A space research agency has to prove that it can land on Mars before it commits a larger mission. It needs one Mars entry, descent and landing demonstrator: a capsule that a carrier craft spins up and releases, and that then reaches the ground alone. The launch window cannot move, so long tooling and development work are a greater danger than price. This is a premium product, and certainty comes first.

On the way down the capsule records the heating and pressure on its outside. On the ground it runs a 4 kg weather station and reports by radio. It also carries a descent camera. A proven 12 m parachute type will be used. When the parachute has done its work, what is to land still falls at 70 m/s.

| Need | Target or limit |
|---|---|
| Quantity | 1 a year |
| Diameter, height | 2.7 m, 1.5 m at most |
| Mass at release | 650 kg at most |
| Carrier's grips | three, 120° apart on an 835.5 mm circle; faces square to the axis; M12 bolts |
| Carrier's supply | 28 V and one serial line, by umbilical |
| Launch and entry | 10 g along the axis with 1.5 g across |
| Entry heating | about 100 s |
| Parachute | thrown out at 30 m/s or more; opening pull 50 kN, possibly on one leg of its bridle |
| Final braking | from 70 m/s to touchdown within 30 s |
| Touchdown | 4 m/s, 45 g at most |
| Energy | 72 h coast, then 30 W on average for two Martian days |
| Balance | centre of mass within 1 mm of the spin axis |
| One-time events | each still happens with one command line dead |

## Design

## What each phase asks

I expect 577 kg at release: 532 kg dry and 45 kg of hydrazine. At 10 g each carrier grip bears 577 × 98.1 / 3 = 18.9 kN, and the 1.5 g across adds to the worst one. The landing platform weighs 325 kg fuelled and 280 kg with empty tanks. At 10 g it pulls about 11 kN on each of three attachments.

Stopping from 4 m/s at 45 g needs only 4² / (2 × 441) = 18 mm. That short stroke settles much of the layout.

## Three nested bodies

A front shield takes the entry heat and drops away. A back shell holds the parachute. The platform hangs inside, then falls clear and brakes itself.

The front is a 70° half-angle cone, 2,400 mm across, with a 600 mm nose radius. A 60° cone of the same width is 194 mm deeper. It would make the capsule 1,514 mm high, over the limit.

Legs would have to fold inside the shield and open in flight, to give a stroke that we don't need. I use a crushable base instead. It is stepped, because a full-width base of the same depth would run about 90 mm into the conical shield.

## Walls for a single capsule

Carbon skins on honeycomb would be lighter, but they need large moulds and cure trials for one capsule. The mass limit allows spun 5052 aluminium on rigid foam: 1.5 mm skins on 20 mm in front, 2.5 mm on 15 mm behind. The four skins weigh roughly 110 kg.

The ablator is cork, 12 mm in front and 8 mm behind, laser-cut and formed hot over the cones. In 100 s heat soaks about √(10⁻⁷ × 100) = 3 mm into it. Cork sheet bends one way only, so the nose, shoulder and apex tiles are pressed phenolic.

Under each carrier fitting a solid 15 mm aluminium pad replaces the foam. It spreads the load to an estimated 1.7 MPa in foam that is good for 3.6.

## Letting go cleanly

A clamp band round a joint over 2 m across would need even tension all the way round. Explosive bolts would throw fragments near the tanks. I use six equal separation nuts, three for the shield and three for the platform.

In each, three steel segments grip a pin under a 30° cone, and a sleeve holds them in. The nut tensions the pin to 15 kN against the platform's 11. The 4 kN left covers the 1.5 g across, which would need a lever of over a metre to use it up.

The segments press on the sleeve with 15 × cot 30° = 26 kN in all. With a PTFE film at 0.1 friction it takes 2.6 kN to move the sleeve, and about 3 kN with seals and spring. Gas at 70 bar on the 48 mm piston gives 12.7 kN. Either of two igniters supplies it.

Cones round the pins carry shear. Three springs, 250 N each at the start, push the shield away.

## Throwing the parachute

The mortar is a 250 mm drawn tube with a gas cartridge. At 8 bar on average the piston gets 39 kN over 0.47 m, or 18 kJ. On about 21 kg of pack, piston and lid that is some 40 m/s before friction.

The 12 bar peak stresses the 4 mm tube to 1.2 × 127 / 4 = 38 MPa. Its 59 kN recoil goes through fifteen M6 screws, 3.9 kN each, into a milled 7075 apex ring.

Three bridle legs loop round 16 mm hardened pins in that ring. If the capsule swings, one leg may take everything, so each leg is rated at 80 kN.

## Braking on nine small engines

Three throttled engines would need a throttle valve to be developed. Nine 400 N hydrazine thrusters with plain on-off valves steer by unequal pulses, in three clusters. Their nozzles point 25° off the axis, clear of the deck.

Together they give 9 × 400 × cos 25° = 3.26 kN, against a Mars weight of 1.21 kN. That removes 70 m/s in 11 s, for 19 kg of fuel at 0.19 kg/s each. Holding the weight for another 19 s takes about 12 kg more.

Each chamber stands on three 35 mm posts that keep its heat from the valve. The hot parts are 316 stainless: it turns and welds readily, and the burn is short. A cobalt alloy would last longer.

Helium at 24 bar presses the fuel out of three spun titanium spheres, with a rubber diaphragm between gas and fuel in each. Their 2 mm walls see 2.4 × 162 / 4 = 97 MPa. A relief valve opens at 30 bar if the regulator sticks.

## Deck and crush base

The deck is 1,650 mm across and 100 mm thick: two 4 mm aluminium skins on foam. Threaded spools run from skin to skin wherever structure bolts on.

Under it lies pre-crushed aluminium honeycomb of 0.17 MPa in a 1 mm spun pan. The lower step has 0.5 m², so it yields at 85 kN. The pan's wall adds an estimated 18 kN. On 280 kg that is 37 to 38 g, over 22 mm. The lowest radar antenna sits 45 mm above the pan's floor.

## Power, commands and cables

Solar panels would have to unfold and stay clean. Three primary batteries hold 180 Ah at 28 V. The coast takes 83 Ah with the heaters at half duty, and the last hour with the descent 9. That leaves 88 Ah. Two Martian days at 30 W need 53.

Two firing boards each fire one igniter of every pair, over separate looms that share one connector at each platform lock. Pulling the arming plug cuts all valves and igniters. Two cables join the computer to the supply board, on separate plugs. One carries board A's commands and the other board B's, and either can feed the computer. A break in a lone cable would silence both boards and cut the computer's supply. Looms run round the central bay in saddles and cross each parting through pull-apart connectors beside the locks.

Batteries, radio, radar, inertial unit, valves, igniters and instruments are bought.

## Processes for one unit

Nearly everything is turned, milled, laser-cut or spun, so only the phenolic pieces, the nose core and the diaphragms need moulds; spun and hot-formed pieces need only formers. Lock brackets and rim fittings are milled 7075 with corners that suit an ordinary cutter. Tanks and thrusters are welded on the bench. On the deck only tube is welded to tube, where an orbital welding head has room. The circuit boards are preheated to about 110 °C before their through-hole pins are soldered, or their copper would draw off the heat and leave the holes half filled.

## Closing it up, and reaching in again

The shells and deck are bonded first, and the deck is then equipped. The mortar and locks go into the back shell. The platform slides onto three pins and its nuts are tensioned. The shield follows, with its nuts reached through three holes that cork plugs then close.

A threaded hatch over each fuel tank gives access to the fill valves and the arming plug. The last three tiles cover the hatches.

## Check against the brief

- **Quantity:** one a year needs no series tooling. Whether it makes the launch window isn't shown; deliveries and tests have to be scheduled.
- **Size:** met, 2.40 m by 1.32 m against 2.7 by 1.5.
- **Mass:** 577 kg expected; to be confirmed by weighing.
- **Carrier's grips and supply:** met; three M12 seats square to the axis, 120° apart on the 835.5 mm circle, and a flush umbilical with 28 V and a serial line.
- **10 g with 1.5 g across:** the locks hold by calculation at a full 15 kN. A torque wrench can miss by a quarter, which is nearly all the margin, so the pins' tension must be measured. The bonded shells are to be tested.
- **Entry heating:** to be tested on tile samples.
- **Parachute:** about 40 m/s by calculation, with legs rated at 80 kN; to be tested. The apex ring's bond with 50 kN on one leg is to be worked out first. The pack is dense, 17 kg in 22 litres.
- **Braking:** 31 of 45 kg of fuel by calculation; to be tested by firing.
- **Touchdown:** about 38 g by calculation; the pan's share is to be tested.
- **Energy:** 35 Ah spare by calculation. Half duty is an assumption, and full duty would leave only 7 Ah for the surface, so a thermal test decides whether a fourth battery is needed.
- **Instruments:** ten thermocouple plugs, four pressure sensors, the camera and a weather station of 3.4 + 0.6 = 4 kg are aboard; the radio link is to be worked out.
- **Balance:** trim plates should bring it to 0.4 mm; the spin test settles it.
- **One command line dead:** met from the computer to every igniter pair: each firing board's commands have their own cable, and either cable feeds the computer. Both end on the supply board, so single faults there are to be tested. Not met for the braking: the valve board's commands run in board A's cable alone, and a break there would stop all nine thrusters. The thruster valves have a single line each. The board's commands must be wired through both cables, and a landing on eight thrusters be worked out.
- **Price:** not costed.

Some weak spots stay open. All three locks of a set must open, and there is one computer; the agency must be asked about both. A break in the one loom to the arming plug would cut all valves and igniters, so it needs a twin. If a single battery had to carry the whole descent current for long, a switch on the supply board would overheat; this needs a larger switch, then a thermal test. The injectors' slanted passages start on a face about 30° off square, where a drill may wander, so a flat must be milled first.

design.py (build123d, millimetres) builds the pieces and their assembly, and ends with product, the parts list, where each made piece names the folder of its shop programs. Its other words: bodies: what moves as one, the first standing still; joins: how the copies of a body hold; joints: a tree, each at 0 in the pose drawn; stops: copies that meet at the end of a range; followers: pushed along until they touch; springs: their two ends; cables: drawn only; order: each copy with the way it comes from, and how far; show: about six seconds of the product at work; spins: how it spins; yearly: how many are made in a year; spec: the ratings, loads, sizes and flows of such a product; drives: what moves each axis; balances: it walks, flies, swims or balances. Part 1 of 4:

FILE: design.py
import math
from collections import namedtuple

from build123d import *


def sin(degrees):
    return math.sin(math.radians(degrees))


def cos(degrees):
    return math.cos(math.radians(degrees))


def tan(degrees):
    return math.tan(math.radians(degrees))


# ---- Outer mould line. In the capsule's own frame z runs aft from the nose. In flight its axis is x, nose ahead.
RADIUS, HEIGHT = 1200, 1320
NOSE_R, SHOULDER_R, APEX_R = 600, 60, 120
FRONT_ANGLE, BACK_ANGLE = 70, 47  # half angles
LIP_STEP = 12  # the back shell lies this far under the shield's lip
POSE = Location(Plane((HEIGHT / 2, 0, RADIUS), x_dir=(0, -1, 0), z_dir=(-1, 0, 0)))

Flank = namedtuple("Flank", "angle way r z")  # a cone through (r, z) that widens aft (way 1) or forward (way -1)
FRONT = Flank(FRONT_ANGLE, 1, NOSE_R * cos(FRONT_ANGLE), NOSE_R * (1 - sin(FRONT_ANGLE)))
FRONT_END = RADIUS - SHOULDER_R * (1 - cos(FRONT_ANGLE))
SHOULDER = (RADIUS - SHOULDER_R, FRONT.z + (FRONT_END - FRONT.r) / tan(FRONT_ANGLE) + SHOULDER_R * sin(FRONT_ANGLE))
BACK = Flank(BACK_ANGLE, -1, SHOULDER[0] + (SHOULDER_R - LIP_STEP) * cos(BACK_ANGLE), SHOULDER[1] + (SHOULDER_R - LIP_STEP) * sin(BACK_ANGLE))
APEX = (BACK.r - (HEIGHT - BACK.z) * tan(BACK_ANGLE) - APEX_R * tan(45 - BACK_ANGLE / 2), HEIGHT - APEX_R)
BACK_END = APEX[0] + APEX_R * cos(BACK_ANGLE)
SEAL_W, SEAL_SQUEEZE = 5, 2
BACK_RIM = BACK.r - SEAL_W * sin(BACK_ANGLE)

BOND, SEAM = 0.2, 2  # glue line; joint between tiles, which is filled with their silicone glue
Wall = namedtuple("Wall", "tile outer core inner")  # each layer's depths under the mould line


def wall(tile, skin, core):
    a, b, c = tile + BOND, tile + skin + 2 * BOND, tile + skin + core + 3 * BOND
    return Wall((0, tile), (a, a + skin), (b, b + core), (c, c + skin))


WALL = {FRONT: wall(12, 1.5, 20), BACK: wall(8, 2.5, 15)}
RIM_BAR = {FRONT: (1148, 20), BACK: (BACK_RIM, 15)}  # where the bar that closes the core ends, and its width
CORE_SPLIT, CORE_AT, CORE_ARC = 650, 45, 119.9  # the core lies in rings of three panels
PAD_END, PAD_ARC = 495, 30  # in the back shell's top ring, solid pads under the carrier fittings take turns with the foam

Course = namedtuple("Course", "flank inner outer count first")  # a ring of tiles, and the azimuth of the first
PLATFORM_AZIMUTH, SHIELD_AZIMUTH, CLUSTER_AZIMUTH, PORT_AZIMUTH = 0, 30, 60, 90
FRONT_SEAMS, BACK_SEAMS = (FRONT.r, 420, 640, 860, FRONT_END), (BACK_END, 490, 660, 830, 1000, BACK_RIM + SEAM / 2 * sin(BACK_ANGLE))
FRONT_COURSES = [Course(FRONT, *FRONT_SEAMS[k:k + 2], n, SHIELD_AZIMUTH if k == 3 else PORT_AZIMUTH) for k, n in enumerate((9, 15, 21, 24))]
BACK_COURSES = [Course(BACK, *BACK_SEAMS[k:k + 2], n, SHIELD_AZIMUTH if k == 0 else PORT_AZIMUTH) for k, n in enumerate((9, 12, 18, 24, 27))]
SHOULDER_TILES = 20
BLANKET_T, BLANKET_GAP, BLANKET_HOLE, SHIELD_BLANKET_R, BACK_BLANKET_R = 3, 0.1, 28, 840, (340, 775)
STEM_D, PLUG_D, DISC_D, STEM_OUT, POTTING = 12, 30, 110, 12, 0.1  # sensors in the shells
ACCESS_D, CORK_PLUG_D = 30, 44  # way for the socket wrench to the shield's nuts
CARRIER_R, CARRIER_D, CARRIER_H, CARRIER_RECESS, CARRIER_SHANK = 420, 70, 40, 96, 24
CARRIER_THREAD, CARRIER_SEAT, CARRIER_TAP = 20, 12, 24  # M20 to the shell, M12 for the carrier's bolt
DOWEL_AT, DOWEL_D, DOWEL_L = 24, 6, 20  # a dowel clocks the fitting's seat
INSERT_D, INSERT_L, INSERT_PROUD = 24, 18, 2.4  # potted M8 inserts
HARD_POINT_D, HARD_POINT_GAP = 54, 0.5  # each insert stands in a puck, which keeps the core's shear under 2 MPa
VENT_D, VENT_HEAD, VENT_HOLE = 50, 60, 14  # three vents of 11 cm2 keep the inside within 3 kPa of the outside
HATCH_R, HATCH_D, HATCH_THREAD, HATCH_FRAME_D = 556, 115, 122, 128  # one over each tank's service bracket, under the last three tiles
HATCH_DEPTH, HATCH_FRAME_L, HATCH_COVER_T, HATCH_THREAD_L = 11, 23, 18, 7

# ---- Locks: three for the shield and three for the platform. Their z = 0 is the bracket's underside
SHIELD_LOCK_R, PLATFORM_LOCK_R = 930, 855
FITTING_W, BOLT_Y, WEB, CORNER = 90, 30, 12, 10.5
BRACKET_H, SHELF_T, BRACKET_POST = 150, 20, -52
BRACKET_FOOT, BRACKET_BOLTS = (-117, 252), (-100, 235)
STAND_FOOT, STAND_BOLTS, STAND_LEGS = (-90, 180), (-73, 164), (-42, 142)
RIM_FITTING, RIM_BOLTS = (-165, 88), (-148, -62)
SEAT_T, BASE_T, CONE_T, CONE_D, CONE_H, CONE_SPIGOT, CONE_SEAT = 21, 10, 8, 34, 7, 24, 13
PARTING = -BASE_T - CONE_T  # top of the stand or rim fitting
BASE_D, BASE_BOLTS, BASE_THREAD, BASE_BOSS = 88, 37, 50, 12
PEDESTAL_D, SEGMENT_Z, SEGMENT_H, SEGMENT_W, KEEPER_T = 34, 44, 12, 9, 3
PIN_D, NECK_D, PIN_THREAD, PIN_THREAD_L, GRIP_Z, PIN_END = 16, 11, 12, 26, 48, -60
RAMP_ANGLE, GRIP, GRIP_PLAY = 30, (PIN_D - NECK_D) / 2, 0.2  # the cone under the pin's head: its angle to the axis, and how far it overhangs
RAMP_H, SEGMENT_SEAT = GRIP / tan(RAMP_ANGLE), GRIP_Z - SEGMENT_Z + GRIP_PLAY / tan(RAMP_ANGLE)
PIN_PLAY, PIN_WAY, PIN_WAY_TOP, PIN_KEY, PIN_KEY_L = 1, 22, 38, 5, 5  # a freed pin floats, so that it leaves without binding; a hex key holds it while its nut is run down
PISTON_D, RELIEF_D, SLEEVE_Z, SLEEVE_LAND, SLEEVE_STROKE, CROWN_T = 48, 42, 42, 10, 10, 15
COLLAR_D, COLLAR_CRUSH = 37.5, 1.5  # the sleeve ends its stroke on a collar, which yields before the crown meets the keeper
SEGMENT_STROKE = (RELIEF_D - PEDESTAL_D) / 2
SLEEVE_TOP = SEGMENT_Z + SEGMENT_H + KEEPER_T + SLEEVE_STROKE + COLLAR_CRUSH + CROWN_T
SLEEVE_SEALS = (SLEEVE_TOP - 12, SLEEVE_TOP - 5)
HOUSING_D, HOUSING_H, GAS_SPACE_D, IGNITER_Y, IGNITER_H = 56, 100, 36, 11, 18
LOCK_SPRING = dict(wire=3, outer=44, active_coils=3, free_length=58, fitted_length=SLEEVE_Z - BASE_BOSS)
LINK_AT, LINK_D, LINK_HOLE, LINK_NOSE, LINK_TAIL = (66, 22), 25, 25.5, 22, 8  # pull-apart connectors
LINK_FLANGE, LINK_FLANGE_T, LINK_BOLTS, LINK_TAP, LINK_KEY = 33, 3, 13.5, 9, 3  # square flange of MIL-DTL-38999, shell 17
PUSHER_AT, PUSHER_THREAD, PUSHER_BORE, PUSHER_DEPTH, PUSHER_FLOOR, PUSHER_HEAD, PUSHER_STROKE = (62, -20), 24, 18, 68, 6, 22, 20
PUSHER_AF, PUSHER_ROUND = 30, 36
PUSHER_SPRING = dict(wire=2.5, outer=17, active_coils=12, free_length=70, fitted_length=PUSHER_DEPTH - PUSHER_HEAD)

# ---- Parachute mortar
MORTAR_BORE, MORTAR_WALL, MORTAR_L, MORTAR_FLANGE, MORTAR_FLANGE_T, MORTAR_BOLTS, MORTAR_PILOT = 250, 4, 500, 296, 14, 139, 2
MORTAR_LIP, MORTAR_HUB = 8, 30  # the tube ends on a lip in its flange, and is welded to the end of the flange's hub
RING_D, HUB_D, RING_T = 436, 364, 30
RING_TOP, RING_FLANGE = HEIGHT - WALL[BACK].core[0] + BOND / 2, WALL[BACK].core[1] - WALL[BACK].core[0] + BOND  # its flange lies between the skins
MUZZLE = RING_TOP - RING_T + MORTAR_PILOT
BREECH_Z, BREECH_T, BREECH_SPIGOT, CARTRIDGE_THREAD, CARTRIDGE_L = MUZZLE - MORTAR_L, 30, 25, 30, 56
BLEED_AT = (0, 80)  # the air behind the piston leaks away through a plug, or it would push the lid off in vacuum
SABOT_H, SABOT_FLOOR, PACK_D = 50, 18, 242
LID_TILE_T, LID_SKIRT = 6, 14
LID_T = HEIGHT - RING_TOP - LID_TILE_T
NOTCH_W, NOTCH_R, NOTCH_EDGE, BRIDLE_PIN_R, BRIDLE_PIN_D, BRIDLE_PIN_L = 32, 148, 4, 136, 16, 60
LOOP_ROOM = 5  # under each pin, for the bridle's webbing 25 x 2 and the break cord beside it
CORD_Y, CORD_HOLE, KNOT_D = 14, 3, 8

DECK_R, DECK_T, DECK_SKIN, BAND_T, CORE_LAYERS = 825, 100, 4, 2, 4
SPOOL_D, SPOOL_THREAD, SMALL_INSERT_D, SMALL_INSERT_L = 30, 22, 18, 14
DUCT_AT, DUCT_D = (140, 60), 20  # way for the radar's cable
UPPER_CRUSH, LOWER_CRUSH, STEP_R, WELL_R, PAN_T, PAN_CORNER = 61, 52, 458, 205, 1, 6
WIDE_SEPTUM_R, NARROW_SEPTUM_R = DECK_R - 4, STEP_R - 3
INNER_BLOCK, OUTER_BLOCK, BLOCK_ARC = (WELL_R + 3, STEP_R - 8), (STEP_R - 6, DECK_R - 8), 59.5  # radii and angle of the honeycomb sectors
DISH_Z, DISH_FLAT, DISH_R, DISH_T, DISH_CANT = -155, 70, 180, 2, 20  # radar mount, under the deck's lower face
RADAR_POST_R, RADAR_POST_D, RADAR_UNIT_H, ANTENNA_D, ANTENNA_H, ANTENNA_R = 56, 16, 70, 84, 30, 125
LUG_T = 5  # feet of the bought units
TRIM_R, TRIM_AZIMUTH, TRIM_PLATE, TRIM_BOLTS = 760, 42, (70, 130, 10), 45  # three stations for balance plates
TRIM_COUNTS = (0, 8, 2)  # they cancel 3.8 kg m, and leave the centre of mass 0.4 off the axis; the spin test settles them

# ---- Propulsion
THRUSTER_R, THRUSTER_Z, THRUSTER_DIP, THRUSTER_PITCH = 795, 85, 20, 90
CLUSTER_W, CLUSTER_T, CLUSTER_BEND, CLUSTER_HEEL, CLUSTER_TOP, CLUSTER_BOLTS, CLUSTER_BOLT_Y = 280, 10, 15, 670, 46, (684, 720), 125
VALVE_D, VALVE_L, VALVE_THREAD, FLANGE_D, FLANGE_T, FLANGE_BOLTS, STANDOFF, STANDOFF_D = 44, 90, 16, 84, 8, 34, 35, 8
# 24 bar in the tanks drive 0.19 kg/s through each thruster. Lines take 3.3 bar, the valve 2.2, the jets 2.8 and the beds 3.3; the 12.3 bar left give 400 N
HEAD_T, INJECTOR_D, INJECTOR_L, STEM_BORE, JET_D, POST_SPIGOT = 5, 14, 15, 5, 2.2, 3
STEM_SEAL_Z = 3
CHAMBER_BORE, CHAMBER_WALL, CHAMBER_L, BEDS, SCREEN_T, BED_PLATE_T = 76, 2, 86, (3, 29, 60), 0.5, 6
CHAMBER_Z = FLANGE_T + STANDOFF + HEAD_T
ELBOW_D, ELBOW_BORE, ELBOW_R, ELBOW_ANGLE = 33.4, 27.8, 38.1, 45  # ASME B16.9, 1 inch, schedule 10
THROAT_D, THROAT_Z, NOZZLE_L, NOZZLE_ANGLE, NOZZLE_WALL = 16, 14, 90, 15, 1.5
MANIFOLD_W, MANIFOLD_L, PIPE_D, PIPE_WALL, PIPE_BEND = 20, 216, 10, 1, 30
PORT_L, STUB_L, BOW = 3, 53, 50  # a tube's depth in its socket; weld stubs; the bow that lets a gas line give
TANK_AT, HELIUM_AT, TANK_R, TANK_WALL, GIRTH_T, GIRTH_BORE = 500, 480, 161, 2, 4, 272
DIAPHRAGM_R, DIAPHRAGM_T, DIAPHRAGM_Z, BEAD_R = 130, 2, 28, 141  # the bead lies 20 inside the seams that close the tank, and their laser warms it by 60 K
HEATER_T, HEATER_SPAN, JACKET_T = 0.4, (45, 82), 2  # the tanks' foil heaters, by latitude; the lines' heated jackets
SERVICE_W, SERVICE_T, SERVICE_BEND, SERVICE_HEEL, SERVICE_L, SERVICE_AT, SERVICE_Y = 84, 3, 8, -10, 48, 30, 22  # bracket behind each hatch
FILL_AF, FILL_PORT, FILL_STUB, FILL_L, FILL_STUD = 20, 12, 30, 52, 8  # fill valves
POST_R, POST_D, POST_L, STUD_L = 190, 32, 208, 17
BOSS_AF, BOSS_ROUND, BOSS_H, BOSS_PORT, BOSS_SPIGOT, BOSS_PILOT, BOSS_BORE, TEE = 28, 34, 26, 16, 20, 3, 10, 24
PIPE_BORE, SOCKET_BORE = PIPE_D - 2 * PIPE_WALL, PIPE_D + 0.1
BOSS_Z = GIRTH_T / 2 + math.sqrt((TANK_R + TANK_WALL) ** 2 - (BOSS_SPIGOT / 2) ** 2)
TANK_Z = POST_L + GIRTH_T / 2
LOW_LINE, HIGH_LINE = TANK_Z - BOSS_Z - BOSS_PORT, TANK_Z + BOSS_Z + BOSS_PORT
PYRO_VALVE_L, FILTER_L, REGULATOR_L = 60, 50, 80

# ---- Avionics. A unit's place is its sector's azimuth, then x outward and y across
TRAY_L, TRAY_W, TRAY_H, TRAY_WALL, TRAY_FLOOR, TRAY_BOSS, TRAY_BOLTS, TRAY_LID = 220, 160, 50, 6, 3, 10, (100, 70), 3
BOARD_L, BOARD_W, BOARD_T, BOARD_HOLES, BOARD_BOSS_D, BUS_D = 176, 116, 1.6, (80, 50), 8, 16
SOCKETS, SOCKET_Z, SOCKET_D, PLUG_L = (-50, 0, 50), 33, 22, 40  # connectors of shell size 15
BAY_R, BAY_H, BAY_FLANGE, BAY_BOLTS, BAY_T, BAY_PORT, BAY_PORT_Z, BAY_PORT_D = 212, 125, 235, 227, 1, 158, 40, 40
LOOM_R, SADDLE = 252, (244, 282, 76, 20)  # the loom's inner lane; its saddles' radii, height and width
Case = namedtuple("Case", "length width height")
BATTERY, RADIO, RADAR_BOX, WEATHER_BOX, CAMERA = Case(200, 140, 160), Case(150, 60, 90), Case(190, 120, 100), Case(150, 120, 110), Case(50, 60, 60)
SENSOR_BOX = Case(120, 80, 60)
COAX_PORTS, COAX_D = (30, 55), 12  # of the radio's antenna switch, to the platform's antenna and to the back shell's
IMU_D, IMU_H, DRUM_D, DRUM_H, MAST_H, REFLECTOR_D = 200, 165, 220, 150, 230, 54


# ---- Helpers
LOW = (Align.CENTER, Align.CENTER, Align.MIN)
HIGH = (Align.CENTER, Align.CENTER, Align.MAX)
FLIP = Rot(180, 0, 0)
UP, DOWN = Vector(0, 0, 1), Vector(0, 0, -1)


def ring(count, first=0):
    return [Rot(0, 0, first + 360 * k / count) for k in range(count)]


def each(outer, inner):
    return [a * b for a in outer for b in inner]


def around(count, radius, first=0, z=0):
    return each(ring(count, first), [Pos(radius, 0, z)])


def grid(xs, ys, z=0):
    return [Pos(x, y, z) for x in xs for y in ys]


def frame(origin, x, z):
    return Location(Plane(origin, x_dir=x, z_dir=z))


def point(place, x=0, y=0, z=0):
    return (place * Pos(x, y, z)).position


def heading(place, way=UP):
    return point(place, *way) - place.position


def spot(flank, r, depth):
    """(r, z) at a depth under the mould line's point of radius r."""
    return r - depth * cos(flank.angle), flank.z + flank.way * ((r - flank.r) / tan(flank.angle) + depth * sin(flank.angle))


def slope(flank, x=0, z=0):
    """A frame on a flank: x runs outward along it, z points into the capsule."""
    return frame((x, 0, z), (sin(flank.angle), 0, flank.way * cos(flank.angle)), (-cos(flank.angle), 0, flank.way * sin(flank.angle)))


def station(flank, r, depth):
    """z of the layer at that depth, where its own radius is r."""
    return spot(flank, r + depth * cos(flank.angle), depth)[1]


def polar(centre, radius, angle):
    return centre[0] + radius * cos(angle), centre[1] + radius * sin(angle)


def outline(*steps, plane=Plane.XZ):
    """A closed sketch through points; a pair of points is an arc through the first to the second."""
    with BuildSketch(plane) as sketch:
        with BuildLine():
            here = steps[0]
            for step in (*steps[1:], steps[0]):
                if isinstance(step[0], tuple):
                    ThreePointArc(here, *step)
                    step = step[1]
                elif math.dist(here, step) > 1e-6:
                    Line(here, step)
                here = step
        make_face()
    return sketch.sketch


def arc(centre, radius, start, end):
    return polar(centre, radius, (start + end) / 2), polar(centre, radius, end)


def section(*corners):
    """Half the section of a round piece from (diameter, z) corners; a third number is that corner's chamfer."""
    points = []
    for k, (d, z, *chamfered) in enumerate(corners):
        here = Vector(d / 2, z)
        for other in (corners[k - 1], corners[(k + 1) % len(corners)]) if chamfered else ():
            points.append(here + (Vector(other[0] / 2, other[1]) - here).normalized() * chamfered[0])
        points += [] if chamfered else [here]
    return outline(*[(p.X, p.Y) for p in points])


def turned(*corners):
    with BuildPart() as piece:
        revolve(section(*corners), Axis.Z)
    return piece.part


def stepped(z, *steps, bore=0):
    """A round piece from z upward, in steps of (diameter, length)."""
    corners = [(bore, z)]
    for d, length in steps:
        corners += [(d, z), (d, z + length)]
        z += length
    return turned(*corners, (bore, z))


def disc(d, t, bore=0, holes=(), hole_d=0):
    with BuildPart() as piece:
        with BuildSketch():
            Circle(d / 2)
            if bore:
                Circle(bore / 2, mode=Mode.SUBTRACT)
            if holes:
                with Locations(*holes):
                    Circle(hole_d / 2, mode=Mode.SUBTRACT)
        extrude(amount=t)
    return piece.part


def cut_at(piece, holes):
    """The piece less round holes, each (place, diameter, reach to both sides)."""
    with BuildPart() as holed:
        add(piece)
        for place, d, reach in holes:
            with Locations(place):
                Cylinder(d / 2, 2 * reach, mode=Mode.SUBTRACT)
    return holed.part


def pipe(corners, d=PIPE_D, bore=PIPE_BORE):
    with BuildPart() as piece:
        with BuildLine() as path:
            FilletPolyline(*corners, radius=PIPE_BEND)
        with BuildSketch(Plane(corners[0], z_dir=Vector(corners[1]) - Vector(corners[0]))):
            Circle(d / 2)
            Circle(bore / 2, mode=Mode.SUBTRACT)
        sweep(path=path.line)
    return piece.part


def socketed(piece, ports, depth):
    """The piece with a drilled socket for a tube at each port, and a passage of that depth behind it."""
    with BuildPart() as holed:
        add(piece)
        with Locations(*ports):
            Hole(PIPE_BORE / 2, depth)
            add(turned((0, 0), (SOCKET_BORE, 0), (SOCKET_BORE, -PORT_L), (0, -PORT_L - SOCKET_BORE / 2 / tan(59))), mode=Mode.SUBTRACT)
    return holed.part


# ---- Standard parts
SCREW_HEAD = {3: (5.5, 2.5), 5: (8.5, 4), 6: (10, 5), 8: (13, 6)}  # ISO 4762: head, key
NUT = {5: (8, 4.7), 8: (13, 6.8), 12: (18, 10.8), 20: (30, 18)}  # ISO 4032: across flats, height
NUT_COLLAR = {8: (9.2, 12.2), 12: (14.4, 16.9)}  # ISO 7040: height, collar
WASHER = {12: (13, 24, 2.5), 20: (21, 37, 3)}  # ISO 7089
CLEAR = {3: 3.4, 5: 5.5, 6: 6.6, 8: 9}


def make_screw(d, length):
    head, key = SCREW_HEAD[d]
    with BuildPart() as screw:
        revolve(section((0, -length), (d, -length, 0.1 * d), (d, 0), (head, 0), (head, d, 0.08 * d), (0, d)), Axis.Z)
        with BuildSketch(Plane.XY.offset(d)):
            RegularPolygon(key / 2, 6, major_radius=False)
        extrude(amount=-0.55 * d, mode=Mode.SUBTRACT)
    return screw.part


def make_nut(d):
    with BuildPart() as nut:
        with BuildSketch():
            RegularPolygon(NUT[d][0] / 2, 6, major_radius=False)
            Circle(d / 2, mode=Mode.SUBTRACT)
        extrude(amount=NUT[d][1])
    return nut.part


def make_lock_nut(d):
    height, across = NUT_COLLAR[d]
    with BuildPart() as nut:
        add(make_nut(d))
        revolve(section((d, NUT[d][1]), (across, NUT[d][1]), (0.85 * across, height), (d, height)), Axis.Z)
    return nut.part


def make_washer(d):
    return disc(WASHER[d][1], WASHER[d][2], WASHER[d][0])


def make_o_ring(bore, cord):
    with BuildPart() as seal:
        Torus((bore + cord) / 2, cord / 2)
    return seal.part


def coil(spring):
    return disc(spring["outer"], spring["fitted_length"], spring["outer"] - 2 * spring["wire"])


# ---- Where the locks and the shells' openings lie
FOOT_DEPTH = {flank: WALL[flank].inner[1] + INSERT_PROUD for flank in WALL}
SHIELD_LOCKS = around(3, SHIELD_LOCK_R, SHIELD_AZIMUTH, station(BACK, SHIELD_LOCK_R, FOOT_DEPTH[BACK]) - BRACKET_H)
PLATFORM_LOCKS = around(3, PLATFORM_LOCK_R, PLATFORM_AZIMUTH, station(BACK, PLATFORM_LOCK_R, FOOT_DEPTH[BACK]) - BRACKET_H)
LOCKS = SHIELD_LOCKS + PLATFORM_LOCKS
SEATS = each(LOCKS, [Pos(0, 0, PARTING)])
STANDS, RIM_FITTINGS = SEATS[:3], SEATS[3:]
BRACKET_SOLE = slope(BACK, 0, BRACKET_H)
STAND_SOLE = slope(FRONT, 0, station(FRONT, SHIELD_LOCK_R, FOOT_DEPTH[FRONT]) - STANDS[0].position.Z)
BRACKET_HOLES = each([BRACKET_SOLE], grid(BRACKET_BOLTS, (-BOLT_Y, BOLT_Y)))
STAND_HOLES = each([STAND_SOLE], grid(STAND_BOLTS, (-BOLT_Y, BOLT_Y)))
RIM_HOLES = grid(RIM_BOLTS, (-BOLT_Y, BOLT_Y))
BASE_HOLES = around(4, BASE_BOLTS, 45)
LINK_HOLES = grid((-LINK_BOLTS, LINK_BOLTS), (-LINK_BOLTS, LINK_BOLTS))
LINK_SCREWS = each([Pos(*LINK_AT)], LINK_HOLES)
IGNITER_HOLES = grid([0], (-IGNITER_Y, IGNITER_Y), HOUSING_H)
PUSHERS = each(STANDS, [Pos(*PUSHER_AT)])
INSERTS = {FRONT: each(STANDS, STAND_HOLES), BACK: each(LOCKS, BRACKET_HOLES)}
ACCESS_R = SHIELD_LOCK_R + WALL[FRONT].tile[1] / 2 * cos(FRONT_ANGLE)

# Courses in which three tiles carry an opening: its radius, its size in the tile, and its size in the wall under it
OPENINGS = {course: ((course.inner + course.outer) / 2, d + POTTING, STEM_D + POTTING) for course, d in zip(FRONT_COURSES[:3] + BACK_COURSES[1:4], (PLUG_D, STEM_D, PLUG_D, PLUG_D, DISC_D, PLUG_D))}
OPENINGS[FRONT_COURSES[3]] = (ACCESS_R, CORK_PLUG_D + POTTING, 0)
OPENINGS[BACK_COURSES[0]] = (CARRIER_R, CARRIER_RECESS, CARRIER_SHANK + POTTING)
OPENINGS[BACK_COURSES[4]] = (sum(BACK_SEAMS[4:]) / 2, VENT_HEAD + POTTING, VENT_D + POTTING)


def ports(course, depth=0):
    """The three openings of a course; z points into the capsule."""
    return each(ring(3, course.first), [slope(course.flank, *spot(course.flank, OPENINGS[course][0], depth))])


def hatches(depth):
    return each(ring(3, CLUSTER_AZIMUTH), [slope(BACK, *spot(BACK, HATCH_R, depth))])


def hard_points(flank, depth):
    return [place * Pos(0, 0, depth - FOOT_DEPTH[flank]) for place in INSERTS[flank]]


def wall_holes(flank, layer):
    """Holes through one layer of a shell: (place in the middle of the layer, diameter, reach)."""
    a, b = getattr(WALL[flank], layer)
    middle, reach = (a + b) / 2, (b - a) / 2 + 8
    holes = [(place, OPENINGS[c][2], reach) for c in OPENINGS if c.flank == flank and OPENINGS[c][2] for place in ports(c, middle)]
    if layer == "core":
        holes += [(place, HARD_POINT_D + 4 * POTTING, reach) for place in hard_points(flank, middle)]
    elif layer == "inner":
        holes += [(place, INSERT_D + POTTING, reach) for place in hard_points(flank, middle)]
    if flank == BACK and layer != "inner":
        holes += [(place * Pos(DOWEL_AT, 0), DOWEL_D + POTTING, reach) for place in ports(BACK_COURSES[0], middle)]
    if flank == BACK:
        holes += [(place, HATCH_FRAME_D + POTTING * (1 if layer == "core" else 5), reach) for place in hatches(middle)]
    if flank == FRONT and layer == "core":
        holes += [(turn * slope(FRONT, SHIELD_LOCK_R, station(FRONT, SHIELD_LOCK_R, middle)), CORK_PLUG_D, reach) for turn in ring(3, SHIELD_AZIMUTH)]
    elif flank == FRONT:
        holes += [(place, ACCESS_D, reach) for place in around(3, SHIELD_LOCK_R, SHIELD_AZIMUTH, station(FRONT, SHIELD_LOCK_R, middle))]
    return holes


# ---- Heat shield tiles and core panels
Panel = namedtuple("Panel", "flank inner outer depths arc holes")  # a piece of a cone, centred on azimuth 0


def tile_panel(course, ported=False):
    half, depths = SEAM / 2 * sin(course.flank.angle), WALL[course.flank].tile
    holes = [(slope(course.flank, *spot(course.flank, OPENINGS[course][0], depths[1] / 2)), OPENINGS[course][1], depths[1] + 8)] if ported else []
    return Panel(course.flank, course.inner + half, course.outer - half, depths, 360 / course.count - math.degrees(SEAM / course.outer), holes)


def core_sector(flank, span, azimuth, angle):
    holes = [(Rot(0, 0, -azimuth) * place, d, reach) for place, d, reach in wall_holes(flank, "core")]
    inside = lambda p: span[0] < math.hypot(p.X, p.Y) < span[1] and abs(math.degrees(math.atan2(p.Y, p.X))) < angle / 2
    return Panel(flank, *span, WALL[flank].core, angle, [hole for hole in holes if inside(hole[0].position)])


def core_panel(flank, outer):
    end, width = RIM_BAR[flank]
    span = (CORE_SPLIT + 0.5, end - (width + 1) * sin(flank.angle)) if outer else (FRONT.r + 1 if flank == FRONT else PAD_END + 0.5, CORE_SPLIT)
    return core_sector(flank, span, CORE_AT, CORE_ARC)


def top_panel(solid):
    angle = PAD_ARC if solid else CORE_ARC - PAD_ARC - 0.1
    return core_sector(BACK, (BACK_END, PAD_END), SHIELD_AZIMUTH + (0 if solid else 60), angle)


def formed(panel):
    flank, (a, b) = panel.flank, panel.depths
    with BuildPart() as piece:
        corners = [spot(flank, r, depth) for r, depth in ((panel.inner, a), (panel.outer, a), (panel.outer, b), (panel.inner, b))]
        revolve(outline(*corners, plane=Plane.XZ.rotated((0, 0, -panel.arc / 2))), Axis.Z, panel.arc)
        for place, d, reach in panel.holes:
            with Locations(place):
                Cylinder(d / 2, 2 * reach, mode=Mode.SUBTRACT)
    return piece.part


def make_tile(course, ported=False):
    """Cork bound with phenolic resin, cut flat and formed hot."""
    return formed(tile_panel(course, ported))


def make_core(flank, outer):
    return formed(core_panel(flank, outer))


def make_back_top_core():
    return formed(top_panel(False))


def make_carrier_pad():
    # At 10 g along the axis and 1.5 g across it a fitting presses 20 kN into the wall; the pad's 790 mm of edge pass that to the foam at 1.7 MPa, its moment included
    return formed(top_panel(True))


def tiles(course, ported=False):
    return [turn for k, turn in enumerate(ring(course.count, course.first)) if (course in OPENINGS and k % (course.count // 3) == 0) == ported]


NOSE, NOSE_EDGE = (0, NOSE_R), -FRONT_ANGLE - math.degrees(SEAM / 2 / NOSE_R)


def nose_port(depth):
    return math.degrees(math.asin((STEM_D + POTTING) / 2 / (NOSE_R - depth))) - 90


def nose_cap(depths):
    """A spherical shell with the pressure port at its centre."""
    (outer, inner), (start, end) = (NOSE_R - depth for depth in depths), (nose_port(depth) for depth in depths)
    with BuildPart() as cap:
        revolve(outline(polar(NOSE, outer, start), arc(NOSE, outer, start, NOSE_EDGE), polar(NOSE, inner, NOSE_EDGE), arc(NOSE, inner, NOSE_EDGE, end)), Axis.Z)
    return cap.part


def make_nose_tile():
    # Cork sheet bends one way only, so where the ablator curves two ways it is moulded phenolic, three times as dense and as slow to heat through
    return nose_cap(WALL[FRONT].tile)


def make_nose_core():
    return nose_cap(WALL[FRONT].core)


SHOULDER_ARC = 360 / SHOULDER_TILES - math.degrees(SEAM / RADIUS)
SHOULDER_SPAN = (math.degrees(SEAM / 2 / SHOULDER_R) - FRONT_ANGLE, BACK_ANGLE)


def make_shoulder_tile():
    (start, end), inner = SHOULDER_SPAN, SHOULDER_R - WALL[FRONT].tile[1]
    with BuildPart() as tile:
        revolve(outline(polar(SHOULDER, SHOULDER_R, start), arc(SHOULDER, SHOULDER_R, start, end), polar(SHOULDER, inner, end), arc(SHOULDER, inner, end, start),
                        plane=Plane.XZ.rotated((0, 0, -SHOULDER_ARC / 2))), Axis.Z, SHOULDER_ARC)
    return tile.part


APEX_EDGE, APEX_HOLE_R = BACK_ANGLE + math.degrees(SEAM / 2 / APEX_R), MORTAR_FLANGE / 2 + SEAM


def make_apex_tile():
    t = WALL[BACK].tile[1]
    with BuildPart() as tile:
        revolve(outline((APEX_HOLE_R, HEIGHT), (APEX[0], HEIGHT), arc(APEX, APEX_R, 90, APEX_EDGE), polar(APEX, APEX_R - t, APEX_EDGE),
                        arc(APEX, APEX_R - t, APEX_EDGE, 90), (APEX_HOLE_R + t * tan(2), HEIGHT - t)), Axis.Z)
    return tile.part


APEX_CORE_DRAFT, APEX_CORE_EDGE = 89.7, BACK_ANGLE + 0.75  # epoxy fills its joints with the ring and the foam


def make_apex_core():
    # Solid phenolic fills the wall's knuckle, and takes the parachute's 59 kN from the apex ring into the cone
    a, b = WALL[BACK].core
    with BuildPart() as core:
        revolve(outline((APEX[0], HEIGHT - a), arc(APEX, APEX_R - a, 90, APEX_CORE_EDGE), polar(APEX, APEX_R - b, APEX_CORE_EDGE),
                        arc(APEX, APEX_R - b, APEX_CORE_EDGE, APEX_CORE_DRAFT)), Axis.Z)
    return core.part


def make_lid_tile():
    return disc(MORTAR_FLANGE, LID_TILE_T)


def make_cork_plug():
    return disc(CORK_PLUG_D, WALL[FRONT].tile[1])


# ---- Skins and rims. A spun wall is a list of runs from its centre outward: a point, or (centre, radius, from, to) for an arc
def front_skin(depth, wraps):
    runs = [(NOSE, NOSE_R - depth, nose_port(depth), -FRONT_ANGLE)]
    return runs + [(SHOULDER, SHOULDER_R - depth, -FRONT_ANGLE, BACK_ANGLE) if wraps else spot(FRONT, RIM_BAR[FRONT][0], depth)]


def back_skin(depth, hole):
    return [(hole / 2, HEIGHT - depth), (APEX, APEX_R - depth, 90, BACK_ANGLE), spot(BACK, BACK_RIM, depth)]


def spun(outside, inside):
    steps = []
    for run in outside + [run if len(run) == 2 else (*run[:2], run[3], run[2]) for run in reversed(inside)]:
        steps += [run] if len(run) == 2 else [polar(*run[:3]), arc(*run)]
    with BuildPart() as piece:
        revolve(outline(*steps), Axis.Z)
    return piece.part


SKIN_HOLES = {"outer": MORTAR_FLANGE + 2 * SEAM, "inner": HUB_D + 2 * SEAM}


def skin_runs(flank, layer):
    return [front_skin(depth, layer == "outer") if flank == FRONT else back_skin(depth, SKIN_HOLES[layer]) for depth in getattr(WALL[flank], layer)]


def make_skin(flank, layer):
    return cut_at(spun(*skin_runs(flank, layer)), wall_holes(flank, layer))


def make_blanket(flank):
    """Multilayer insulation, taped to a shell's inner skin."""
    depths = [WALL[flank].inner[1] + BLANKET_GAP + t for t in (0, BLANKET_T)]
    if flank == FRONT:
        faces = [[(NOSE, NOSE_R - depth, math.degrees(math.asin(BLANKET_HOLE / 2 / (NOSE_R - depth))) - 90, -FRONT_ANGLE), spot(FRONT, SHIELD_BLANKET_R, depth)] for depth in depths]
    else:
        faces = [[spot(BACK, r, depth) for r in BACK_BLANKET_R] for depth in depths]
    holes = [(place, BLANKET_HOLE - STEM_D + OPENINGS[c][2], 10) for c in OPENINGS if c.flank == flank for place in ports(c, depths[0])]
    return cut_at(spun(*faces), holes + [(place, HATCH_FRAME_D + 4, 10) for place in hatches(depths[0])] * (flank == BACK))


def rim_bar_section(flank):
    (end, width), (a, b) = RIM_BAR[flank], WALL[flank].core
    return [spot(flank, r, depth) for r, depth in ((end, a + BOND), (end, b + BOND / 2), (end - width * sin(flank.angle), b + BOND / 2), (end - width * sin(flank.angle), a + BOND))]


def make_rim_bar(flank):
    with BuildPart() as bar:
        revolve(outline(*rim_bar_section(flank)), Axis.Z, CORE_ARC)
    return bar.part


def make_rim_seal():
    lip = BACK.r + SEAL_SQUEEZE * sin(BACK_ANGLE)
    with BuildPart() as seal:
        revolve(outline(spot(BACK, lip, -4), spot(BACK, lip, 10), spot(BACK, BACK_RIM, 10), spot(BACK, BACK_RIM, -4)), Axis.Z)
    return seal.part


def threaded_bush(d, length, thread):
    return turned((thread, 0, 0.5), (d, 0, 0.3), (d, -length, 0.8), (thread, -length))


def make_shell_insert():
    return threaded_bush(INSERT_D, INSERT_L, 8)


def make_hard_point(flank):
    a, b = WALL[flank].core
    t, bore = round(b - a) - 2, INSERT_D + POTTING
    return turned((bore, 0, 0.5), (HARD_POINT_D, 0, 0.5), (HARD_POINT_D, -t, 0.5), (bore, -t, 0.5))


def make_hatch_frame():
    relief = HATCH_THREAD + 0.4  # M122 x 1.5
    return turned((HATCH_THREAD, 0), (HATCH_FRAME_D, 0, 0.5), (HATCH_FRAME_D, HATCH_FRAME_L, 0.5), (HATCH_D, HATCH_FRAME_L, 1), (HATCH_D, HATCH_COVER_T),
                  (HATCH_THREAD - 1.5, HATCH_COVER_T), (HATCH_THREAD - 1.5, HATCH_THREAD_L + 3), (relief, HATCH_THREAD_L + 3), (relief, HATCH_THREAD_L), (HATCH_THREAD, HATCH_THREAD_L))


SPANNER_HOLES, SPANNER_HOLE = each(around(2, 40), [FLIP]), (6, 5)


def hatch_cover_blank():
    land = HATCH_THREAD - 3  # it is held by this while its thread is cut
    return turned((0, 0), (HATCH_THREAD, 0, 1), (HATCH_THREAD, HATCH_THREAD_L), (land, HATCH_THREAD_L), (land, HATCH_COVER_T, 0.3), (0, HATCH_COVER_T))


def make_hatch_cover():
    return cut_at(hatch_cover_blank(), [(place, *SPANNER_HOLE) for place in SPANNER_HOLES])


def make_vent():
    # Its baffle lies flush in a tile; the filter is in the tube behind it
    head = WALL[BACK].outer[0] - 0.1
    with BuildPart() as vent:
        add(stepped(0, (VENT_HEAD, head), (VENT_D, WALL[BACK].inner[1] + STEM_OUT - head)))
        with Locations((0, 0), *around(6, VENT_HOLE + 1.5)):
            Hole(VENT_HOLE / 2)
    return vent.part


CARRIER_GRIP = WALL[BACK].inner[1] + 0.3 - WALL[BACK].outer[0]
CARRIER_FACET = frame((-CARRIER_D / 4, 0, CARRIER_H - CARRIER_D / 4 / tan(BACK_ANGLE)), (sin(BACK_ANGLE), 0, cos(BACK_ANGLE)), (-cos(BACK_ANGLE), 0, sin(BACK_ANGLE)))
DOWEL_HOLE = Pos(DOWEL_AT, 0) * FLIP


def carrier_fitting_blank():
    tip, relief = -CARRIER_GRIP - 26, CARRIER_THREAD - 3.6
    return turned((0, CARRIER_H), (CARRIER_D, CARRIER_H, 2), (CARRIER_D, 0, 0.5), (CARRIER_SHANK, 0), (CARRIER_SHANK, -CARRIER_GRIP, 0.5), (relief, -CARRIER_GRIP),
                  (relief, -CARRIER_GRIP - 5), (CARRIER_THREAD, -CARRIER_GRIP - 5), (CARRIER_THREAD, tip, 1.8), (0, tip))


def make_carrier_fitting():
    # Its seat lies square to the capsule's axis
    with BuildPart() as fitting:
        add(carrier_fitting_blank())
        with Locations(CARRIER_FACET):
            Box(2 * CARRIER_D, 2 * CARRIER_D, CARRIER_H, align=LOW, mode=Mode.SUBTRACT)
            Hole(CARRIER_SEAT / 2, CARRIER_TAP)
        with Locations(DOWEL_HOLE):
            Hole((DOWEL_D + POTTING) / 2, DOWEL_L / 2)
    return fitting.part


def make_probe(flank, head_d, window=0):
    """A bought sensor or antenna: its head lies flush in a tile, and its lead leaves by a stem through the wall."""
    head = WALL[flank].outer[0] - 0.1
    with BuildPart() as probe:
        Cylinder(head_d / 2, head, align=LOW)
        Cylinder(STEM_D / 2, WALL[flank].inner[1] + STEM_OUT, align=LOW)
        if window:
            Cylinder(window / 2, head / 2, align=LOW, mode=Mode.SUBTRACT)
    return probe.part


PRESSURE_TOP = WALL[FRONT].inner[1] + 0.2 + 36


def make_pressure_sensor():
    wall_t = WALL[FRONT].inner[1] + 0.2
    return turned((2, 0), (STEM_D, 0), (STEM_D, wall_t), (24, wall_t), (24, PRESSURE_TOP - 8), (10, PRESSURE_TOP - 8), (10, PRESSURE_TOP), (0, PRESSURE_TOP), (0, wall_t), (2, wall_t))


# ---- Locks
def on_sole(sole, u, w=0):
    p = point(sole, u, 0, w)
    return p.X, p.Z


def crossing(a, b, x=None, z=None):
    """Where the line through a and b has that x, or that z."""
    k = (x - a[0]) / (b[0] - a[0]) if z is None else (z - a[1]) / (b[1] - a[1])
    return a[0] + k * (b[0] - a[0]), a[1] + k * (b[1] - a[1])


def truss(corners, inside_corners, window):
    """The side view of a milled fitting, with the cutter's radius in its inside corners."""
    with BuildSketch() as flat:
        Polygon(*corners, align=None)
        fillet([v for v in flat.vertices() if any(math.dist((v.X, v.Y), p) < 1e-3 for p in inside_corners)], CORNER)
        with BuildSketch(mode=Mode.SUBTRACT) as opening:
            add(outline(*window, plane=Plane.XY))
            fillet(opening.vertices(), CORNER)
    return Plane.XZ * flat.sketch


def make_lock_bracket():
    heel, toe = (on_sole(BRACKET_SOLE, u, WEB) for u in BRACKET_FOOT)
    root, head = crossing(heel, toe, z=0), crossing(heel, toe, x=BRACKET_POST)
    corners = [on_sole(BRACKET_SOLE, BRACKET_FOOT[1]), on_sole(BRACKET_SOLE, BRACKET_FOOT[0]), heel, head, (BRACKET_POST, 0), root, toe]
    window = [(BRACKET_POST + WEB, SHELF_T), crossing(heel, toe, z=SHELF_T), crossing(heel, toe, x=BRACKET_POST + WEB)]
    with BuildPart() as bracket:
        extrude(truss(corners, (root, head), window), FITTING_W / 2, both=True)
        Hole(HOUSING_D / 2 + 0.2, SHELF_T + 4)
        with Locations(*BASE_HOLES):
            Hole(3, SHELF_T + 4)  # M6
        with Locations(LINK_AT):
            Hole(LINK_HOLE / 2, SHELF_T + 4)
        with Locations(*each(LINK_SCREWS, [FLIP])):
            Hole(1.5, LINK_TAP)  # M3
        with Locations(*BRACKET_HOLES):
            Hole(CLEAR[8] / 2, WEB + 1)
    return bracket.part


def make_shield_stand():
    heel, toe = (on_sole(STAND_SOLE, u, WEB) for u in STAND_FOOT)
    leg = lambda u, z: crossing(on_sole(STAND_SOLE, u), on_sole(STAND_SOLE, u, WEB), z=z)
    inner, outer = crossing(heel, toe, x=STAND_LEGS[0]), on_sole(STAND_SOLE, STAND_LEGS[1], WEB)
    corners = [on_sole(STAND_SOLE, STAND_FOOT[0]), on_sole(STAND_SOLE, STAND_FOOT[1]), toe, outer, leg(STAND_LEGS[1], 0), (STAND_LEGS[0], 0), inner, heel]
    window = [crossing(heel, toe, x=STAND_LEGS[0] + WEB), on_sole(STAND_SOLE, STAND_LEGS[1] - WEB, WEB), leg(STAND_LEGS[1] - WEB, -SEAT_T), (STAND_LEGS[0] + WEB, -SEAT_T)]
    with BuildPart() as stand:
        extrude(truss(corners, (inner, outer), window), FITTING_W / 2, both=True)
        CounterBoreHole((PIN_THREAD + PIN_PLAY) / 2, CONE_SPIGOT / 2, CONE_SEAT, SEAT_T + 6)  # the pin's washer bears under its floor
        for at, d in ((LINK_AT, LINK_HOLE), (PUSHER_AT, PUSHER_THREAD)):
            with Locations(at):
                Hole(d / 2, SEAT_T + 6)
        with Locations(*LINK_SCREWS):
            Hole(1.5, LINK_TAP)  # M3
        with Locations(STAND_SOLE.position):
            Hole(ACCESS_D / 2, 30)
        with Locations(*STAND_HOLES):
            Hole(CLEAR[8] / 2, WEB + 1)
    return stand.part


def make_rim_fitting():
    with BuildPart() as fitting:
        with BuildSketch():
            with Locations((sum(RIM_FITTING) / 2, 0)):
                RectangleRounded(RIM_FITTING[1] - RIM_FITTING[0], FITTING_W, CORNER)
            with Locations((sum(RIM_BOLTS) / 2, 0)):
                RectangleRounded(RIM_BOLTS[1] - RIM_BOLTS[0] - 2 * WEB, FITTING_W - 4 * WEB, CORNER, mode=Mode.SUBTRACT)
        extrude(amount=-SEAT_T)
        CounterBoreHole((PIN_THREAD + PIN_PLAY) / 2, CONE_SPIGOT / 2, CONE_SEAT)  # the pin's washer bears under its floor
        with Locations(LINK_AT):
            Hole(LINK_HOLE / 2)
        with Locations(*LINK_SCREWS):
            Hole(1.5, LINK_TAP)  # M3
        with Locations(*RIM_HOLES):
            Hole(CLEAR[8] / 2)
    return fitting.part


def cone_d(height):
    return CONE_D - 2 * height * tan(30)


def make_shear_cone():
    top, bore = CONE_T + CONE_H, PIN_THREAD + PIN_PLAY
    return turned((bore, top, 0.3), (cone_d(CONE_H) - 0.1, top), (CONE_D - 0.1, CONE_T), (44, CONE_T, 0.5), (44, 0, 0.5), (CONE_SPIGOT - 0.04, 0), (CONE_SPIGOT - 0.04, 1 - CONE_SEAT, 0.8), (bore, 1 - CONE_SEAT, 0.3))


def lock_base_blank():
    top, bore, cup, relief, stop = SEGMENT_Z + SEGMENT_H, PIN_D + PIN_PLAY, CONE_H + 1 - BASE_T, BASE_THREAD - 2.4, SLEEVE_Z - SLEEVE_STROKE
    return turned((CONE_D, -BASE_T), (BASE_D, -BASE_T, 0.5), (BASE_D, 0, 0.5), (relief, 0), (relief, 3), (BASE_THREAD, 3), (BASE_THREAD, BASE_BOSS, 1.2), (COLLAR_D, BASE_BOSS),
                  (COLLAR_D, stop), (PEDESTAL_D, stop), (PEDESTAL_D, top, 0.3), (bore, top), (bore, PIN_WAY_TOP), (PIN_WAY, PIN_WAY_TOP), (PIN_WAY, cup), (cone_d(CONE_H + 1), cup))


def make_lock_base():
    with BuildPart() as base:
        add(lock_base_blank())
        with Locations(*around(3, PEDESTAL_D / 3, z=SEGMENT_Z)):
            Box(2 * PEDESTAL_D / 3, SEGMENT_W + 0.2, SEGMENT_H, align=LOW, mode=Mode.SUBTRACT)
        with Locations(*BASE_HOLES):
            Hole(CLEAR[6] / 2, BASE_T + 1)
    return base.part


def make_keeper():
    return disc(PEDESTAL_D - 2, KEEPER_T)


def make_segment():
    # Once the sleeve has gone, the pin's head cams it outward at any friction under 0.57; the PTFE film on pin, segment and sleeve gives 0.1.
    # Its seat is curved about the place where the pin leaves it, so that it bears in its middle over the whole stroke
    lip, top = PIN_D + 2 * GRIP_PLAY, SEGMENT_H - 0.4
    seat = turned((0, 0), (lip, 0), (lip, SEGMENT_SEAT), (lip + 2 * GRIP, SEGMENT_SEAT + RAMP_H), (lip + 2 * GRIP, top), (0, top))
    with BuildPart() as segment:
        with BuildSketch():
            Circle(PEDESTAL_D / 2)
            Rectangle(PEDESTAL_D, SEGMENT_W, align=(Align.MIN, Align.CENTER), mode=Mode.INTERSECT)
        extrude(amount=top)
        with Locations((-GRIP, 0)):
            add(seat, mode=Mode.SUBTRACT)
    return segment.part


def lock_pin_blank():
    top, shoulder = SEGMENT_Z + SEGMENT_H - 0.5, CONE_H - BASE_T + PIN_PLAY
    return turned((0, top), (PIN_D, top, 0.5), (PIN_D, GRIP_Z + RAMP_H), (NECK_D, GRIP_Z), (NECK_D, SEGMENT_Z - 1), (PIN_D, SEGMENT_Z - 1),
                  (PIN_D, shoulder, 0.3), (PIN_THREAD, shoulder), (PIN_THREAD, PIN_END, 1.3), (PIN_KEY, PIN_END), (PIN_KEY, PIN_END + PIN_KEY_L + 2), (0, PIN_END + PIN_KEY_L + 2))


def make_lock_pin():
    # Its nut tensions it to 15 kN; the platform pulls with 11 kN at 10 g
    with BuildPart() as pin:
        add(lock_pin_blank())
        with BuildSketch(Plane.XY.offset(PIN_END)):
            RegularPolygon(PIN_KEY / 2 + 0.03, 6, major_radius=False)
        extrude(amount=PIN_KEY_L, mode=Mode.SUBTRACT)
    return pin.part


def make_lock_sleeve():
    d, land, crown = PISTON_D - 0.08, PEDESTAL_D + 0.1, SLEEVE_TOP - CROWN_T
    grooves = [corner for z in SLEEVE_SEALS for corner in ((d, z - 1.7), (PISTON_D - 4, z - 1.7), (PISTON_D - 4, z + 1.7), (d, z + 1.7))]  # for O-rings 44 x 2.5
    return turned((land, SLEEVE_Z, 0.5), (d, SLEEVE_Z, 0.8), *grooves, (d, SLEEVE_TOP, 0.8), (0, SLEEVE_TOP), (0, crown), (RELIEF_D, crown),
                  (RELIEF_D, SLEEVE_Z + SLEEVE_LAND), (land, SLEEVE_Z + SLEEVE_LAND))


def lock_housing_blank():
    thread, gas = BASE_BOSS + 1, SLEEVE_TOP + 3
    return turned((BASE_THREAD, 0), (HOUSING_D, 0, 0.5), (HOUSING_D, HOUSING_H, 1), (0, HOUSING_H), (0, gas), (GAS_SPACE_D, gas), (GAS_SPACE_D, SLEEVE_TOP), (PISTON_D, SLEEVE_TOP),
                  (PISTON_D, thread + 6), (BASE_THREAD + 0.4, thread + 3), (BASE_THREAD + 0.4, thread), (BASE_THREAD, thread))


def make_lock_housing():
    return cut_at(lock_housing_blank(), [(place, 10, HOUSING_H - SLEEVE_TOP) for place in IGNITER_HOLES])  # M10 x 1

def hex_body(af, height, thread, depth, nose_d, nose_l):
    """A bought fitting: a thread under a hexagon, and a round body or connector over it."""
    with BuildPart() as piece:
        with BuildSketch():
            RegularPolygon(af / 2, 6, major_radius=False)
        extrude(amount=height)
        Cylinder(thread / 2, depth, align=HIGH)
        Cylinder(nose_d / 2, height + nose_l, align=LOW)
    return piece.part


def make_igniter():
    return hex_body(14, 8, 10, 9, 11, IGNITER_H - 8)


def link_half(body, key, mode):
    """Half of a pull-apart connector. Its square flange clocks it, with its master key toward +x."""
    with BuildPart() as half:
        with BuildSketch():
            RectangleRounded(LINK_FLANGE, LINK_FLANGE, 3)
            with Locations(*LINK_HOLES):
                Circle(CLEAR[3] / 2 - 0.1, mode=Mode.SUBTRACT)
        extrude(amount=LINK_FLANGE_T)
        add(body)
        with Locations((LINK_NOSE / 2, 0, LINK_FLANGE_T + 2)):
            Box(*key, align=LOW, mode=mode)
    return half.part


def make_link_plug():
    bore, hood = LINK_NOSE + 0.2, -PARTING - LINK_FLANGE_T - 1
    body = turned((0, -SHELF_T - LINK_TAIL), (LINK_D, -SHELF_T - LINK_TAIL, 1), (LINK_D, 0), (LINK_D + 2, 0), (LINK_D + 2, hood), (bore, hood, 0.8), (bore, LINK_FLANGE_T + 1), (0, LINK_FLANGE_T + 1))
    return link_half(body, (2.4, LINK_KEY + 0.2, hood), Mode.SUBTRACT)


def make_link_socket():
    nose = -PARTING - LINK_FLANGE_T - 1.5
    body = turned((0, -SEAT_T - LINK_TAIL), (LINK_D, -SEAT_T - LINK_TAIL, 1), (LINK_D, 0), (LINK_NOSE, 0), (LINK_NOSE, nose, 0.8), (0, nose))
    return link_half(body, (2, LINK_KEY, nose - LINK_FLANGE_T - 4), Mode.ADD)


def across_flats(blank, af):
    """A turned piece as it comes out of hexagon bar."""
    with BuildPart() as piece:
        add(blank)
        with BuildSketch():
            RegularPolygon(af / 2, 6, major_radius=False)
        extrude(amount=blank.bounding_box().size.Z, both=True, mode=Mode.INTERSECT)
    return piece.part


def pusher_barrel_blank():
    end, bore, neck = -PUSHER_DEPTH - PUSHER_FLOOR, PUSHER_BORE + 0.1, PUSHER_THREAD - 2.4
    return turned((bore, 5, 0.5), (PUSHER_ROUND, 5), (PUSHER_ROUND, 0), (neck, 0), (neck, -3), (PUSHER_THREAD, -3), (PUSHER_THREAD, -17), (neck, -18.2), (neck, end, 0.5), (8.2, end), (8.2, -PUSHER_DEPTH), (bore, -PUSHER_DEPTH))


def make_pusher_barrel():
    return across_flats(pusher_barrel_blank(), PUSHER_AF)


PUSHER_NUT_Z = -PUSHER_DEPTH - PUSHER_FLOOR - PUSHER_STROKE


def make_pusher_plunger():
    tip = PUSHER_NUT_Z - 12
    return turned((0, -PARTING), (PUSHER_BORE, -PARTING, 1.5), (PUSHER_BORE, -PUSHER_HEAD, 0.5), (8, -PUSHER_HEAD), (8, tip, 0.9), (0, tip))


# ---- Mortar
MORTAR_HOLES = [place for first in range(20, 120, 20) for place in around(3, MORTAR_BOLTS, first)]
NOTCH_HALF = 20
NOTCHES = around(3, NOTCH_R - NOTCH_HALF)


def bridle_way():
    with BuildSketch() as way:
        RectangleRounded(2 * NOTCH_HALF, NOTCH_W, 5.5)
    return way.sketch


def cradle():
    with BuildSketch() as slot:
        SlotCenterToCenter(BRIDLE_PIN_L - 2, BRIDLE_PIN_D + 0.1, rotation=90)
    return slot.sketch


def make_apex_ring():
    # z = 0 is its forward face. The bridle's pins lie in cradles, which the mortar's flange closes; the legs leave over rounded edges
    way, slot = bridle_way(), cradle()
    with BuildPart() as apex:
        step = RING_T - RING_FLANGE
        revolve(section((0, MORTAR_PILOT), (MORTAR_FLANGE + 0.2, MORTAR_PILOT), (MORTAR_FLANGE + 0.2, 0), (HUB_D, 0), (HUB_D, step), (RING_D, step), (RING_D, RING_T), (0, RING_T)), Axis.Z)
        with BuildSketch():
            with Locations(*NOTCHES):
                add(way)
        extrude(amount=RING_T, mode=Mode.SUBTRACT)
        fillet([edge for wire in apex.faces().sort_by(Axis.Z)[-1].inner_wires() for edge in wire.edges()], NOTCH_EDGE)
        Hole(MORTAR_BORE / 2 + 0.1)
        with BuildSketch():
            with Locations(*around(3, BRIDLE_PIN_R)):
                add(slot)
        extrude(amount=MORTAR_PILOT + BRIDLE_PIN_D + 0.1, mode=Mode.SUBTRACT)
        with Locations(*MORTAR_HOLES):
            Hole(3, MORTAR_PILOT + 15)  # M6
    return apex.part


def make_mortar_tube():
    d = MORTAR_BORE + 2 * MORTAR_WALL
    return turned((MORTAR_BORE, -MORTAR_LIP, 1), (d, -MORTAR_LIP, 0.5), (d, -MORTAR_L, 0.5), (MORTAR_BORE, -MORTAR_L, 0.5))


def mortar_flange_blank():
    seat, bore = MORTAR_BORE + 2 * MORTAR_WALL + 0.4, MORTAR_BORE + 0.4
    hub = seat + 2 * MORTAR_WALL
    return turned((bore, 0, 1), (MORTAR_FLANGE, 0, 0.6), (MORTAR_FLANGE, -MORTAR_FLANGE_T, 0.5), (hub, -MORTAR_FLANGE_T), (hub, -MORTAR_HUB), (seat, -MORTAR_HUB, 0.5), (seat, -MORTAR_LIP), (bore, -MORTAR_LIP))


def make_mortar_flange():
    with BuildPart() as flange:
        add(mortar_flange_blank())
        with Locations(*around(3, BRIDLE_PIN_R)):
            Box(2 * NOTCH_HALF, NOTCH_W, LOOP_ROOM, align=HIGH, mode=Mode.SUBTRACT)  # the bridle's loops pass under their pins
        with Locations(*MORTAR_HOLES):
            Hole(CLEAR[6] / 2, MORTAR_FLANGE_T)
    return flange.part


def breech_blank():
    d, spigot = MORTAR_BORE + 2 * MORTAR_WALL, MORTAR_BORE - 0.3
    return turned((CARTRIDGE_THREAD, 0), (spigot - 16, 0), (spigot - 16, BREECH_SPIGOT), (spigot, BREECH_SPIGOT, 0.8), (spigot, 0), (d, 0, 0.5), (d, -BREECH_T, 2), (CARTRIDGE_THREAD, -BREECH_T))  # M30 x 1.5


def make_breech():
    return cut_at(breech_blank(), [(Pos(*BLEED_AT), 10, BREECH_T)])  # M10 x 1


def make_bleed_plug():
    return hex_body(14, 6, 10, 10, 10, 2)


def make_cartridge():
    return hex_body(50, 16, CARTRIDGE_THREAD, BREECH_T, 46, CARTRIDGE_L - 16)


def make_sabot():
    d, root, z = MORTAR_BORE - 0.5, MORTAR_BORE - 8, SABOT_FLOOR / 2  # the groove takes an O-ring 242 x 5
    return turned((0, 0), (d, 0, 1), (d, z - 3.3), (root, z - 3.3), (root, z + 3.3), (d, z + 3.3), (d, SABOT_H, 0.5), (PACK_D + 0.4, SABOT_H, 1), (PACK_D + 0.4, SABOT_FLOOR), (0, SABOT_FLOOR))


PACK_Z = BREECH_Z + BREECH_SPIGOT + SABOT_FLOOR


def make_parachute_pack():
    return turned((0, 0), (PACK_D, 0, 6), (PACK_D, RING_TOP - PACK_Z, 6), (0, RING_TOP - PACK_Z))


def mortar_lid_blank():
    d = MORTAR_BORE - 0.2
    return turned((0, LID_T), (MORTAR_FLANGE, LID_T, 0.3), (MORTAR_FLANGE, 0, 0.3), (d, 0), (d, -LID_SKIRT, 0.8), (PACK_D + 1, -LID_SKIRT, 0.8), (PACK_D + 1, 0), (0, 0))


CORD_HOLES = each(ring(3), [Pos(BRIDLE_PIN_R, CORD_Y, LID_T)])


def make_mortar_lid():
    with BuildPart() as lid:
        add(mortar_lid_blank())
        with Locations(*around(3, MORTAR_BORE / 2, z=-2)):
            Box(20, NOTCH_W, LID_SKIRT, align=HIGH, mode=Mode.SUBTRACT)  # ways for the bridle
        with Locations(*CORD_HOLES):
            CounterSinkHole(CORD_HOLE / 2, KNOT_D / 2, LID_T + 1, 90)  # for a break cord and its knot
    return lid.part


# ---- Where things stand on the platform; z = 0 is the deck's top
DECK = Pos(0, 0, RIM_FITTINGS[0].position.Z - SEAT_T)
UNDER = Pos(0, 0, -DECK_T)
CLUSTERS = ring(3, CLUSTER_AZIMUTH)
MOUNT = frame((THRUSTER_R, 0, THRUSTER_Z), (sin(THRUSTER_DIP), 0, cos(THRUSTER_DIP)), (cos(THRUSTER_DIP), 0, -sin(THRUSTER_DIP)))  # z along the thruster
MOUNTS = each([MOUNT], grid([0], (-THRUSTER_PITCH, 0, THRUSTER_PITCH)))
THRUSTERS = each(CLUSTERS, MOUNTS)
FLANGE_HOLES, STANDOFF_HOLES = around(3, FLANGE_BOLTS, 0), around(3, FLANGE_BOLTS, 60)
NOZZLE = Pos(-ELBOW_R, 0, CHAMBER_Z + CHAMBER_L) * Rot(0, -ELBOW_ANGLE, 0) * Pos(ELBOW_R, 0, 0)
